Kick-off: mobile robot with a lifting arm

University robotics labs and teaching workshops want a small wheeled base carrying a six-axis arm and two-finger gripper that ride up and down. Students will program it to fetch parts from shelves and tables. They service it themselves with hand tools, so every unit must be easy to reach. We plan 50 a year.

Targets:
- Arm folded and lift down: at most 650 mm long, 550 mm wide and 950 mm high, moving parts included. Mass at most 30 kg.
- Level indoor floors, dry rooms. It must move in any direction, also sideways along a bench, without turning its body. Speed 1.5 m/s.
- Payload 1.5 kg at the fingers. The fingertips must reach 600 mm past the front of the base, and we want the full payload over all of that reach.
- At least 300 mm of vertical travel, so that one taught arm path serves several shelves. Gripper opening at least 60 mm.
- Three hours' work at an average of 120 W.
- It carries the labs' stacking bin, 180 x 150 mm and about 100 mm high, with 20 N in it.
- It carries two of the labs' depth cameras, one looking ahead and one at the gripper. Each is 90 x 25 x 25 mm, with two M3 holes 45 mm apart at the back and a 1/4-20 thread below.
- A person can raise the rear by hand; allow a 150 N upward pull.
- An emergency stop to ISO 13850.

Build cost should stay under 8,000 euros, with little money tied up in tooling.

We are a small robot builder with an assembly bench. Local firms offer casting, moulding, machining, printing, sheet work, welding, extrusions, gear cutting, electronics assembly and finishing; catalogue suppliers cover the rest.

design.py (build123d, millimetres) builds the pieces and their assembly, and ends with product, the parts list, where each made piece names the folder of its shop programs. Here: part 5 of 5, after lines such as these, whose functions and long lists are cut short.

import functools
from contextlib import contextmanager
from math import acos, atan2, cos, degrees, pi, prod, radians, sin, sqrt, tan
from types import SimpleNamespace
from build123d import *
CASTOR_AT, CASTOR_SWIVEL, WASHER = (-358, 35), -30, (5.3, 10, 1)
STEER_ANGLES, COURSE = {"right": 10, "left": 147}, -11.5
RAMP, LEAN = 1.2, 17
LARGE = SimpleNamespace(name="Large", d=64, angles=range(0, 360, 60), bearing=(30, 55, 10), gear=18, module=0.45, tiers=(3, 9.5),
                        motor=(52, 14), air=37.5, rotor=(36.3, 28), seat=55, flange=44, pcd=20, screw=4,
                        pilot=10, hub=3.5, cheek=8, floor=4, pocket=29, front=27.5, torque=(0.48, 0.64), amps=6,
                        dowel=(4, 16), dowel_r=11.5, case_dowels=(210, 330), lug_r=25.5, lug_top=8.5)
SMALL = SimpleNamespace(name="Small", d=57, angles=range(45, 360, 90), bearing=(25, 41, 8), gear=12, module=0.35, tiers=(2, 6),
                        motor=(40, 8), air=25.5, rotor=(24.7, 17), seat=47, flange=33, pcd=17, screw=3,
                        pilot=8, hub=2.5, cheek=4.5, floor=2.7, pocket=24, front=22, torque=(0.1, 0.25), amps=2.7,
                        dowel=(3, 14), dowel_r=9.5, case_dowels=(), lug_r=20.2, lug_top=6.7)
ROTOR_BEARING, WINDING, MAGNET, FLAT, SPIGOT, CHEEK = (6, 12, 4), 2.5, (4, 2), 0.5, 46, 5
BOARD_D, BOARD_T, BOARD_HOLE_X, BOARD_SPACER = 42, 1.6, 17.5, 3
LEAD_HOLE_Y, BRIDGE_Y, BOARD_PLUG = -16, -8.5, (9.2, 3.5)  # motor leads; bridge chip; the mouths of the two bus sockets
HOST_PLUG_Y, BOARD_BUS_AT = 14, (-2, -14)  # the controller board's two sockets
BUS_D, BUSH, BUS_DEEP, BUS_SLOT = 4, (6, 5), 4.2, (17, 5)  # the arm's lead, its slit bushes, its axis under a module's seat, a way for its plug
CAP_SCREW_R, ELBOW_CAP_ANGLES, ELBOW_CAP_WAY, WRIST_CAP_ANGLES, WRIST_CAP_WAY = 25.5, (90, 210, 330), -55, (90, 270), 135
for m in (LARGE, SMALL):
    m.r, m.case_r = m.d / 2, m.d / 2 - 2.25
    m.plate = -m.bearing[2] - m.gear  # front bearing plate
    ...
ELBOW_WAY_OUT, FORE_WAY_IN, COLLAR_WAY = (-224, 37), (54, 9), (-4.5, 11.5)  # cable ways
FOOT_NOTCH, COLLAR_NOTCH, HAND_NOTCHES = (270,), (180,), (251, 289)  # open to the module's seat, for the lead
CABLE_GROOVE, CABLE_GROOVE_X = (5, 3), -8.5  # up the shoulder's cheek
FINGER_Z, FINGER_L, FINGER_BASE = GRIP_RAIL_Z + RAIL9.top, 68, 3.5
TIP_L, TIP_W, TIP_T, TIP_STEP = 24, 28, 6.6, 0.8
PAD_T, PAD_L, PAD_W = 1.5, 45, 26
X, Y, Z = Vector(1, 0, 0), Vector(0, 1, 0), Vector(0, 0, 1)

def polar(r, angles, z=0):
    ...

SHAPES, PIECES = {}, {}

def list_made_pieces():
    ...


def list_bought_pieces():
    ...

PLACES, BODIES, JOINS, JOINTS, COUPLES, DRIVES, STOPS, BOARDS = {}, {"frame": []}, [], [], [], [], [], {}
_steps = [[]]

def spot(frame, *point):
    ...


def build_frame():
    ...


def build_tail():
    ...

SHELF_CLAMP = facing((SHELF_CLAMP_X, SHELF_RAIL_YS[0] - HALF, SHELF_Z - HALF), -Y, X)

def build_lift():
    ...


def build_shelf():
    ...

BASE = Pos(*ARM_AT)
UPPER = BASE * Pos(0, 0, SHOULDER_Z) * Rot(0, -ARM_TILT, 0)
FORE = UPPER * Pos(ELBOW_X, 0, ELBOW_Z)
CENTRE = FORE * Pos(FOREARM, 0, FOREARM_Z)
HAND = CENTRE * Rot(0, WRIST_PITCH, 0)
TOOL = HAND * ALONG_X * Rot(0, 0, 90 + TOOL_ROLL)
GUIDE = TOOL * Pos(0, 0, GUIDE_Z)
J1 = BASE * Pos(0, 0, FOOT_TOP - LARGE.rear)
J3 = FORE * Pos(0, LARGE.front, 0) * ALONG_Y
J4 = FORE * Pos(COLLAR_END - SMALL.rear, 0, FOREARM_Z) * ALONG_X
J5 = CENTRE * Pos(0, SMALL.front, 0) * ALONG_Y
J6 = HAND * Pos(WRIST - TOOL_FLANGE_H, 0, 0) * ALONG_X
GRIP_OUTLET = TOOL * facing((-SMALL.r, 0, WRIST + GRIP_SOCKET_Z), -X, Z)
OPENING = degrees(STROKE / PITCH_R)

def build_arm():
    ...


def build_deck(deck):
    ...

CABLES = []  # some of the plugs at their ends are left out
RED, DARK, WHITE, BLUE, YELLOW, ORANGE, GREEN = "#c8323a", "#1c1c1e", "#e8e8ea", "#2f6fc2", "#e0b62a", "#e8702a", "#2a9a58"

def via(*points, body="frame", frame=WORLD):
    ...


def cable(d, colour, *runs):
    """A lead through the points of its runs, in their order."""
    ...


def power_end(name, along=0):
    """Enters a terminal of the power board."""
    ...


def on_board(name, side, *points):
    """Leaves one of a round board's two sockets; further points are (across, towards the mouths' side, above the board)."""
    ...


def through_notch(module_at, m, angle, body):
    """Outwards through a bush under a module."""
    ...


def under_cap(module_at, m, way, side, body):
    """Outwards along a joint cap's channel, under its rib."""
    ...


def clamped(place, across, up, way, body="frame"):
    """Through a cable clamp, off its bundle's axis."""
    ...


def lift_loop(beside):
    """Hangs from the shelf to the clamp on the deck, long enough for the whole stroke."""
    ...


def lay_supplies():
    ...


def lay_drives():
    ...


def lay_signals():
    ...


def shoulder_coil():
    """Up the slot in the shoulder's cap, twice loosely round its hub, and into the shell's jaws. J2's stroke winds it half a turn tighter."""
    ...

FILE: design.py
def lay_arm():
    """The arm's insides are. Each lead is gripped on both sides of its joint, and bends to three diameters at the least."""
    for name, m in (("J1", LARGE), ("J2", LARGE), ("J3", LARGE), ("J4", SMALL), ("J5", SMALL), ("J6", SMALL), ("grip", SMALL)):
        body, frame = BOARDS[name]
        # The motor's three leads, soldered to its board, are drawn as one
        cable(2.2, RED, via((0, min(LEAD_HOLE_Y, -m.air / 2 - 0.2), -7), (0, LEAD_HOLE_Y, 0), body=body, frame=frame))
    body, frame = BOARDS["controller"]
    trunk = via((0, HOST_PLUG_Y, BOARD_T + 10), (0, HOST_PLUG_Y, BOARD_T + 26), (8, 2, 50), body=body, frame=frame) + via((-84, 196, 356), (-116, 164, 352), (-126, 145, 372), body=body)
    cable(5, DARK, trunk, clamped(SHELF_CLAMP, -1.8, 0, 1, body), lift_loop(0), via((-246, 151, 224), (-238, 172, 236), (-228, 204, 238), (-176, 246, 234)), power_end("arm"))
    x, y = BOARD_BUS_AT  # the two short leads, in the foot and in the gripper, are loose cores; the gripper's are drawn as one
    for k, colour in enumerate((RED, DARK, YELLOW, BLUE)):
        pole = 1.5 * (k - 1.5)
        turn = via((x, y, 1.6), (x, y - 1.5, 1.7), (x - 1.5, y - 5.5, 5.7), (x - 3.5, y - 1, 9.8), body=body, frame=BASE * Pos(pole, 0, 0))
        cable(1.3, colour, turn, [(body, p + X * pole) for _, p in on_board("J1", 1)[::-1]])
    cable(3, DARK, via((0, 0, -5), (0, 0, -9), body="gripper", frame=GRIP_OUTLET), on_board("grip", 1, (6, 9, 2.6))[::-1])
    groove = LARGE.front + LARGE.rear - CHEEK + CABLE_GROOVE[1] - BUS_D / 2
    base = via((-3, -42, 11), (-16, -51.5, 15), (-36.5, -38, 20), (-46, -5, 23.5), (-44.5, 7, 41.5), body="carriage", frame=BASE)
    base += via((-44.5, -7.5, 59.5), (-28, -33, 58), (-11, -35.5, 69), *((CABLE_GROOVE_X, groove, z) for z in (82, 92, 103)), body="shoulder", frame=BASE)
    cable(BUS_D, DARK, on_board("J1", -1, (8, 6.2, 2.2), (2.1, 16.2, 2.3)), through_notch(J1, LARGE, *FOOT_NOTCH, "carriage"), base, on_board("J2", -1)[::-1])
    upper = via((-52, -35.5, 2), (-67, -22.5, 6), (-88.5, -15.5, 8), (-129, -16.5, 8.5), (-197.5, -15, 8.5), (-214, -15.5, 19), (-227.5, -24, 28),
                (-242, -36, 30), (-255.5, -38, 37), body="upper arm", frame=UPPER)
    channel = lambda side: under_cap(J3, LARGE, ELBOW_CAP_WAY, side, "upper arm")
    cable(BUS_D, DARK, on_board("J2", 1), shoulder_coil(), upper, channel(-1)[::-1], on_board("J3", -1, (8.6, 3.5, 2.2), (-3.8, 12.2, 3.7), (-6.8, 14.8, 4.4))[::-1])
    (x, z), (u, w) = ELBOW_WAY_OUT, FORE_WAY_IN
    elbow = via((-252.5, -37, 40), (-241, -38.5, 39), (x - 3, -23, z), (x, -6, z), (x, 14, z), (x, 32, z), (x - 6, 52, z - 2), (x - 34, 60, z - 1), (x - 61, 60, z + 12),
                body="upper arm", frame=UPPER)
    elbow += via((-7.5, 60, 4), (u - 26, 60, w + 6), (u - 4, 52, w + 1), (u - 1, 34.5, w - 0.5), (u - 0.5, 23, w - 0.5), (u + 6, 10.5, w + 0.5), (72.5, 11, 11.5), (84.5, 11.5, 17.5),
                 (108, 11.5, 29.5), (121, 12, 31.5), (136, 11.5, 28), body="forearm", frame=FORE)
    cable(BUS_D, DARK, on_board("J3", 1, (9.7, 5.9, 3.1), (11.2, 11, 4.3)), channel(1), elbow, on_board("J4", 1, (10.6, 6.1, 4.7), (11.4, 9.1, 8.3), (11.5, 10.8, 14.3))[::-1])
    bend = 3 * BUS_D + 0.1  # out of the collar's notch, and forward into the clip
    clip = via(*((-21 - bend * sin(radians(a)), 0, -36.3 - bend * cos(radians(a))) for a in range(0, 91, 30)), (-30.5, 0.5, -26.5), (-33.5, 3, -20), body="forearm", frame=J4)
    clip += via((-59.5, 6.5, 34), (-60.5, 27, 22), body="forearm", frame=CENTRE)
    clip += via((-46.5, 36, 16), (-33.5, 32.5, 25.5), (-38, 8, 37), (-36.5, -14, 36), (-30, -27, 28), body="wrist", frame=CENTRE)
    channel = lambda side: under_cap(J5, SMALL, WRIST_CAP_WAY, side, "wrist")
    cable(BUS_D, DARK, on_board("J4", -1, (6.8, 7.3, 2.7), (2.4, 14.3, 3.9)), clip, channel(1)[::-1], on_board("J5", 1, (6.1, 6.4, 2.8), (2.1, 9.5, 3.2), (-6.7, 12.3, 3.7))[::-1])
    notch = lambda k: through_notch(J6, SMALL, HAND_NOTCHES[k], "hand")
    loop = via((-26, -31, 29.5), (-27, -49, 30.5), (-6, -59, 18), body="wrist", frame=CENTRE) + via((20, -50, 11), (31, -36, 11), body="hand", frame=HAND)
    cable(BUS_D, DARK, on_board("J5", -1, (12.1, 7.9, 4.2), (14.4, 11.1, 4.9)), channel(-1), loop, notch(0)[::-1], on_board("J6", 1, (8, 8.3, 2.3), (7.5, 12.8, 2.4))[::-1])
    loop = via((38, -45, -13), (66, -49.5, -18.5), body="hand", frame=HAND) + via((-43, -38, 114), (-41, -16.5, 128.5), body="gripper", frame=TOOL)
    cable(BUS_D, DARK, on_board("J6", -1, (8, 8.3, 2.4), (7.6, 12.3, 2.5)), notch(1), loop, via((20, 0, 11), (11, 0, 11), body="gripper", frame=GRIP_OUTLET))


def build():
    list_made_pieces()
    list_bought_pieces()
    build_deck(build_frame())
    build_tail()
    build_lift()
    build_shelf()
    build_arm()
    lay_supplies()
    lay_drives()
    lay_signals()
    lay_arm()


def copies(name):
    return [place * SHAPES[name] for place in PLACES[name]]


if __name__ == "__main__":
    build()
    assembly = Compound(children=[
        *copies("End rail"),  # End rail
        *copies("Slot nut M5"),  # Slot nut M5
        *copies("Side rail"),  # Side rail
        *copies("Steering plate"),  # Steering plate
        *copies("Button M5x10 screw, thread lock"),  # Button M5x10 screw, thread lock
        *copies("Steering actuator case"),  # Steering actuator case
        *copies("Steering actuator output"),  # Steering actuator output
        *copies("Wheel fork"),  # Wheel fork
        *copies("Wheel lead clip"),  # Wheel lead clip
        *copies("Cap M3x12 screw, thread lock"),  # Cap M3x12 screw, thread lock
        *copies("Hub motor stator"),  # Hub motor stator
        *copies("Hub motor rotor"),  # Hub motor rotor
        *copies("Tyre"),  # Tyre
        *copies("Axle nut"),  # Axle nut
        *copies("Bright button M3x22 screw, thread lock"),  # Bright button M3x22 screw, thread lock
        *copies("Angle bracket"),  # Angle bracket
        *copies("Bright button M5x8 screw, thread lock"),  # Bright button M5x8 screw, thread lock
        *copies("Deck"),  # Deck
        *copies("Button M5x8 screw, thread lock"),  # Button M5x8 screw, thread lock
        *copies("Handle"),  # Handle
        *copies("Handle sleeve"),  # Handle sleeve
        *copies("Button M5x20 screw, thread lock"),  # Button M5x20 screw, thread lock
        *copies("Post"),  # Post
        *copies("Corner plate"),  # Corner plate
        *copies("Button M5x35 screw, thread lock"),  # Button M5x35 screw, thread lock
        *copies("Stop background"),  # Stop background
        *copies("Stop switch"),  # Stop switch
        *copies("Stop button"),  # Stop button
        *copies("Stop switch nut"),  # Stop switch nut
        *copies("Stop contact block"),  # Stop contact block
        *copies("Grommet"),  # Grommet
        *copies("Wheel driver"),  # Wheel driver
        *copies("Wheel driver plug 10 way"),  # Wheel driver plug 10 way
        *copies("Wheel driver plug 6 way"),  # Wheel driver plug 6 way
        *copies("Bright cap M3x5 screw, thread lock"),  # Bright cap M3x5 screw, thread lock
        *copies("Computer stand"),  # Computer stand
        *copies("Computer"),  # Computer
        *copies("Computer sockets"),  # Computer sockets
        *copies("Tapping screw"),  # Tapping screw
        *copies("Button M3x6 screw, thread lock"),  # Button M3x6 screw, thread lock
        *copies("Stepper driver"),  # Stepper driver
        *copies("Stepper driver plug 6 way"),  # Stepper driver plug 6 way
        *copies("Deck spacer"),  # Deck spacer
        *copies("Lift controller"),  # Lift controller
        *copies("Lift controller socket"),  # Lift controller socket
        *copies("USB plug"),  # USB plug
        *copies("Jack plug"),  # Jack plug
        *copies("Cap M3x10 screw, thread lock"),  # Cap M3x10 screw, thread lock
        *copies("Power board"),  # Power board
        *copies("Cable clamp"),  # Cable clamp
        *copies("USB hub"),  # USB hub
        *copies("CAN adapter"),  # CAN adapter
        *copies("CAN adapter plug 4 way"),  # CAN adapter plug 4 way
        *copies("Converter"),  # Converter
        *copies("Lever connector 2 way"),  # Lever connector 2 way
        *copies("Lever connector 4 way"),  # Lever connector 4 way
        *copies("Orange lever"),  # Orange lever
        *copies("Blue lever"),  # Blue lever
        *copies("Battery tray"),  # Battery tray
        *copies("Battery"),  # Battery
        *copies("Battery strap"),  # Battery strap
        *copies("Battery pad"),  # Battery pad
        *copies("Battery keeper"),  # Battery keeper
        *copies("Battery plug"),  # Battery plug
        *copies("Button M5x6 screw, thread lock"),  # Button M5x6 screw, thread lock
        *copies("Castor plate"),  # Castor plate
        *copies("Castor fork"),  # Castor fork
        *copies("Castor wheel"),  # Castor wheel
        *copies("Column"),  # Column
        *copies("Slot nut M3"),  # Slot nut M3
        *copies("Lift rail"),  # Lift rail
        *copies("Lift rail block"),  # Lift rail block
        *copies("Cap M3x8 screw, thread lock"),  # Cap M3x8 screw, thread lock
        *copies("Carriage plate"),  # Carriage plate
        *copies("Gusset"),  # Gusset
        *copies("Cap M4x16 screw, thread lock"),  # Cap M4x16 screw, thread lock
        *copies("Nut block"),  # Nut block
        *copies("Ball screw"),  # Ball screw
        *copies("Ball nut"),  # Ball nut
        *copies("Cap M3x16 screw, thread lock"),  # Cap M3x16 screw, thread lock
        *copies("Screw bearing outer ring"),  # Screw bearing outer ring
        *copies("Screw bearing inner ring"),  # Screw bearing inner ring
        *copies("Bottom plate"),  # Bottom plate
        *copies("Stop post"),  # Stop post
        *copies("Buffer"),  # Buffer
        *copies("Top plate"),  # Top plate
        *copies("Screw support"),  # Screw support
        *copies("Screw support inner rings"),  # Screw support inner rings
        *copies("Screw lock nut"),  # Screw lock nut
        *copies("Nut cap"),  # Nut cap
        *copies("Coupling"),  # Coupling
        *copies("Motor spacer"),  # Motor spacer
        *copies("Stepper stator"),  # Stepper stator
        *copies("Stepper flange"),  # Stepper flange
        *copies("Stepper cap"),  # Stepper cap
        *copies("Stepper outlet"),  # Stepper outlet
        *copies("Stepper rotor"),  # Stepper rotor
        *copies("Button M5x60 screw, thread lock"),  # Button M5x60 screw, thread lock
        *copies("Limit switch"),  # Limit switch
        *copies("Yellow lever"),  # Yellow lever
        *copies("Brown lever"),  # Brown lever
        *copies("Cross rail"),  # Cross rail
        *copies("Stay spacer"),  # Stay spacer
        *copies("Button M5x40 screw, thread lock"),  # Button M5x40 screw, thread lock
        *copies("Shelf plate"),  # Shelf plate
        *copies("Shelf rail"),  # Shelf rail
        *copies("Front camera bracket"),  # Front camera bracket
        *copies("Camera"),  # Camera
        *copies("Camera window"),  # Camera window
        *copies("Button M3x8 screw, thread lock"),  # Button M3x8 screw, thread lock
        *copies("Cap M3x14 screw, thread lock"),  # Cap M3x14 screw, thread lock
        *copies("Button M4x14 screw, thread lock"),  # Button M4x14 screw, thread lock
        *copies("Lead clip"),  # Lead clip
        *copies("Bin"),  # Bin
        *copies("Washer"),  # Washer
        *copies("Bright cap M5x10 screw, thread lock"),  # Bright cap M5x10 screw, thread lock
        *copies("Arm foot"),  # Arm foot
        *copies("Large housing"),  # Large housing
        *copies("Large front plate"),  # Large front plate
        *copies("Large stator"),  # Large stator
        *copies("Large stator winding"),  # Large stator winding
        *copies("Large rotor shaft"),  # Large rotor shaft
        *copies("Large rotor"),  # Large rotor
        *copies("Rotor bearing outer ring"),  # Rotor bearing outer ring
        *copies("Rotor bearing inner ring"),  # Rotor bearing inner ring
        *copies("Large sun gear"),  # Large sun gear
        *copies("Encoder magnet"),  # Encoder magnet
        *copies("Large rear plate"),  # Large rear plate
        *copies("Dowel 2"),  # Dowel 2
        *copies("Thermal pad"),  # Thermal pad
        *copies("Board spacer"),  # Board spacer
        *copies("Joint board"),  # Joint board
        *copies("Cap M2x8 screw, thread lock"),  # Cap M2x8 screw, thread lock
        *copies("Large ring gear"),  # Large ring gear
        *copies("Large planet carrier"),  # Large planet carrier
        *copies("Large bearing outer ring"),  # Large bearing outer ring
        *copies("Large bearing inner ring"),  # Large bearing inner ring
        *copies("Large output flange"),  # Large output flange
        *copies("Large seal"),  # Large seal
        *copies("Large retainer"),  # Large retainer
        *copies("Cap M2.5x8 screw, thread lock"),  # Cap M2.5x8 screw, thread lock
        *copies("Arm controller board"),  # Arm controller board
        *copies("Shoulder bracket"),  # Shoulder bracket
        *copies("Dowel 4"),  # Dowel 4
        *copies("Dowel 5"),  # Dowel 5
        *copies("Cap M4x20 screw, thread lock"),  # Cap M4x20 screw, thread lock
        *copies("Shoulder retainer"),  # Shoulder retainer
        *copies("Cap M2.5x10 screw, thread lock"),  # Cap M2.5x10 screw, thread lock
        *copies("Shoulder cap"),  # Shoulder cap
        *copies("Countersunk M3x6 screw, thread lock"),  # Countersunk M3x6 screw, thread lock
        *copies("Button M5x14 screw, thread lock"),  # Button M5x14 screw, thread lock
        *copies("Upper arm tube"),  # Upper arm tube
        *copies("Root bracket"),  # Root bracket
        *copies("Elbow bracket"),  # Elbow bracket
        *copies("Button M4x10 screw, thread lock"),  # Button M4x10 screw, thread lock
        *copies("Elbow cap"),  # Elbow cap
        *copies("Bright cap M2.5x8 screw, thread lock"),  # Bright cap M2.5x8 screw, thread lock
        *copies("Upper arm shell right"),  # Upper arm shell right
        *copies("Cap M2x5 screw, thread lock"),  # Cap M2x5 screw, thread lock
        *copies("Upper arm insert"),  # Upper arm insert
        *copies("Upper arm shell left"),  # Upper arm shell left
        *copies("Forearm spar"),  # Forearm spar
        *copies("Wrist collar"),  # Wrist collar
        *copies("Cable bush"),  # Cable bush
        *copies("Button M3x16 screw, thread lock"),  # Button M3x16 screw, thread lock
        *copies("Small housing"),  # Small housing
        *copies("Small front plate"),  # Small front plate
        *copies("Small stator"),  # Small stator
        *copies("Small stator winding"),  # Small stator winding
        *copies("Small rotor shaft"),  # Small rotor shaft
        *copies("Small rotor"),  # Small rotor
        *copies("Small sun gear"),  # Small sun gear
        *copies("Small rear plate"),  # Small rear plate
        *copies("Small ring gear"),  # Small ring gear
        *copies("Small planet carrier"),  # Small planet carrier
        *copies("Small bearing outer ring"),  # Small bearing outer ring
        *copies("Small bearing inner ring"),  # Small bearing inner ring
        *copies("Small output flange"),  # Small output flange
        *copies("Small seal"),  # Small seal
        *copies("Small retainer"),  # Small retainer
        *copies("Cap M2.5x14 screw, thread lock"),  # Cap M2.5x14 screw, thread lock
        *copies("Cable clip"),  # Cable clip
        *copies("Cap M2.5x16 screw, thread lock"),  # Cap M2.5x16 screw, thread lock
        *copies("Wrist bracket"),  # Wrist bracket
        *copies("Dowel 3"),  # Dowel 3
        *copies("Wrist cap"),  # Wrist cap
        *copies("Hand bracket"),  # Hand bracket
        *copies("Tool flange"),  # Tool flange
        *copies("Gripper sun gear"),  # Gripper sun gear
        *copies("Gripper ring gear"),  # Gripper ring gear
        *copies("Gripper planet carrier"),  # Gripper planet carrier
        *copies("Pinion flange"),  # Pinion flange
        *copies("Guide frame"),  # Guide frame
        *copies("Button M3x10 screw, thread lock"),  # Button M3x10 screw, thread lock
        *copies("Pinion"),  # Pinion
        *copies("Gripper cap"),  # Gripper cap
        *copies("Gripper socket"),  # Gripper socket
        *copies("Gripper plug"),  # Gripper plug
        *copies("Cap M2.5x20 screw, thread lock"),  # Cap M2.5x20 screw, thread lock
        *copies("Rack"),  # Rack
        *copies("Gripper rail"),  # Gripper rail
        *copies("Gripper rail block"),  # Gripper rail block
        *copies("Finger"),  # Finger
        *copies("Finger pad"),  # Finger pad
        *copies("Bright button M3x6 screw, thread lock"),  # Bright button M3x6 screw, thread lock
        *copies("Wrist camera bracket"),  # Wrist camera bracket
        *copies("Tripod screw"),  # Tripod screw
        *copies("Bright countersunk M3x10 screw, thread lock"),  # Bright countersunk M3x10 screw, thread lock
        *copies("Forearm shell right"),  # Forearm shell right
        *copies("Forearm insert"),  # Forearm insert
        *copies("Forearm shell left"),  # Forearm shell left
    ])

    product = {
        "name": "Spiral One wheeled mobile robot with lift and six-axis arm",
        "yearly": 50,
        "pieces": PIECES,
        "bodies": BODIES,
        "joins": JOINS,
        "joints": JOINTS,
        "stops": STOPS,
        "couples": COUPLES,
        "drives": DRIVES,
        # The arm stands over the front wheels, and the rest of the robot, with its bin empty, rights it with 25.6 N m.
        # At rest the controller works out from J2's measured torque how hard arm and load lean out over the front wheels, and stops J1 to J3
        # at LEAN, two thirds of that. So the tool goes 290 ahead of the wheels with 1.5 kg, 350 with 1 kg, 450 with 0.5 kg and all the way
        # unladen; to the side and the rear all of the reach bears the full payload.
        # The wheels are to run only with the arm folded, but no lock in their driver ensures it yet. Their driver holds every start and stop, the stop button's too, to RAMP:
        # 1.1 N m a wheel and 1.25 s from 1.5 m/s, the speed at which it is capped and locked. Folded and laden, with its lift up, the robot bears 2.2 m/s2.
        "tools": [{"on": "Finger-1", "at": list(spot(GUIDE, PAD_T, 0, FINGER_Z + FINGER_L - TIP_L / 2)), "payload_kg": 1.5}],
        "rolls": {"along": list(polar(1, [COURSE])[0]), "wheels": [["right wheel", "Tyre-1"], ["left wheel", "Tyre-2"], ["right castor wheel", "Castor wheel-1"], ["left castor wheel", "Castor wheel-2"]]},
        # Battery rail: LiFePO4 25.6 V 20 Ah (3 h at 120 W take 70 % of it), XT60 plug, two 2.5 mm2 cores, 25 A fuse on the power board.
        # Motor rail: the battery rail through the power board's main relay, after a resistor has charged it.
        #   15 A fuse: wheel driver (red and black), and from it one lead to each hub motor: phases, Hall sensors, encoder.
        # Joint rail: the motor rail through the stop relay.
        #   7.5 A fuse, cores of 0.5 mm2 at the least: stepper driver (red and black) and from it the braided lead to the lift motor, which is run at 1.2 A;
        #   the two steering actuators, each with its own driver and encoder, by a four-core lead with CAN.
        #   5 A fuse: the arm's four-core lead, in a loop to the controller board, then from joint board to joint board (2 x 0.5 mm2 and a CAN pair
        #   of 0.14 mm2, in FEP). Each joint board drives its motor through three leads, and counts its rotor's turns on a cell of its own.
        #   2 A fuse, on J6's board: the gripper's lead and its M8 plug, which bear 4 A.
        # Stop: the button (two-core lead) drops the stop relay and a relay that holds itself, and only the power board's reset button sets them again.
        #   Within 30 ms the stop relay cuts the joint rail and shorts it through 0.47 ohm: no supply is left to arm, gripper, lift or steering.
        #   No joint has a brake: the motors brake into that resistor through their bridges' diodes, and the arm sinks slowly.
        #   The wheel driver (orange wire) and the lift controller (three-core lead) are told at once; the wheels ramp down, and 3 to 9 s later the motor rail opens.
        # Logic rail: 3 A fuse ahead of the relay, converter, 5 V 5 A to the computer and the hub, and 9 V 0.5 A to the lift controller.
        #   The lever connector's four poles are separate: the computer's pair runs through the inner two, the hub's through the outer two.
        # Signals: USB from the computer to the hub, and on to the two cameras, the CAN adapter and the lift controller.
        #   CAN 1 (white) to the wheel driver and the steering, CAN 2 (black) to the arm.
        #   The arm's own bus ends in 120 ohm on the controller board and on the gripper's board, whose jumper JP2 alone is soldered shut.
        #   The lift controller feeds and reads both limit switches (three-core leads) and gives step, direction and common (thin wires).
        #   The stepper driver's signal plug: PUL+ orange, PUL- and DIR- blue (ground), DIR+ yellow; ENA+ and ENA- stay open, which enables it.
        "cables": CABLES,
        "order": _steps[0],
        "show": [
            {"move": {"right steering": COURSE - STEER_ANGLES["right"], "left steering": COURSE + 180 - STEER_ANGLES["left"],
                      "right castor": COURSE - CASTOR_SWIVEL, "left castor": COURSE - CASTOR_SWIVEL}, "seconds": 0.6},
            {"move": {"roll": 300, "lift": 240}, "seconds": 1.5},
            {"move": {"J2": 110, "J3": -85, "J5": 20, "grip": OPENING}, "seconds": 1.5},
            {"move": {"J1": 35, "J4": 30, "J6": 80, "lift": 60}, "seconds": 1},
            {"move": {"grip": 40}, "seconds": 0.5},
            {"move": {"J1": -10, "J2": 60, "J3": -70, "J4": 0, "J5": -10, "J6": 0, "lift": 200}, "seconds": 1.4},
        ],
        "carries": [{"on": ["Bin-1"], "newtons": 20}],
        "spec": {
            "grams": 24000,
            "volts": 25.6, "watts": 120, "run_hours": 3,
            "ramp_m_s2": RAMP, "lean_newton_metres": LEAN,
            "loads": [{"on": "Handle-1", "newtons": 150, "way": [0, 0, 1]}],
        },
    }
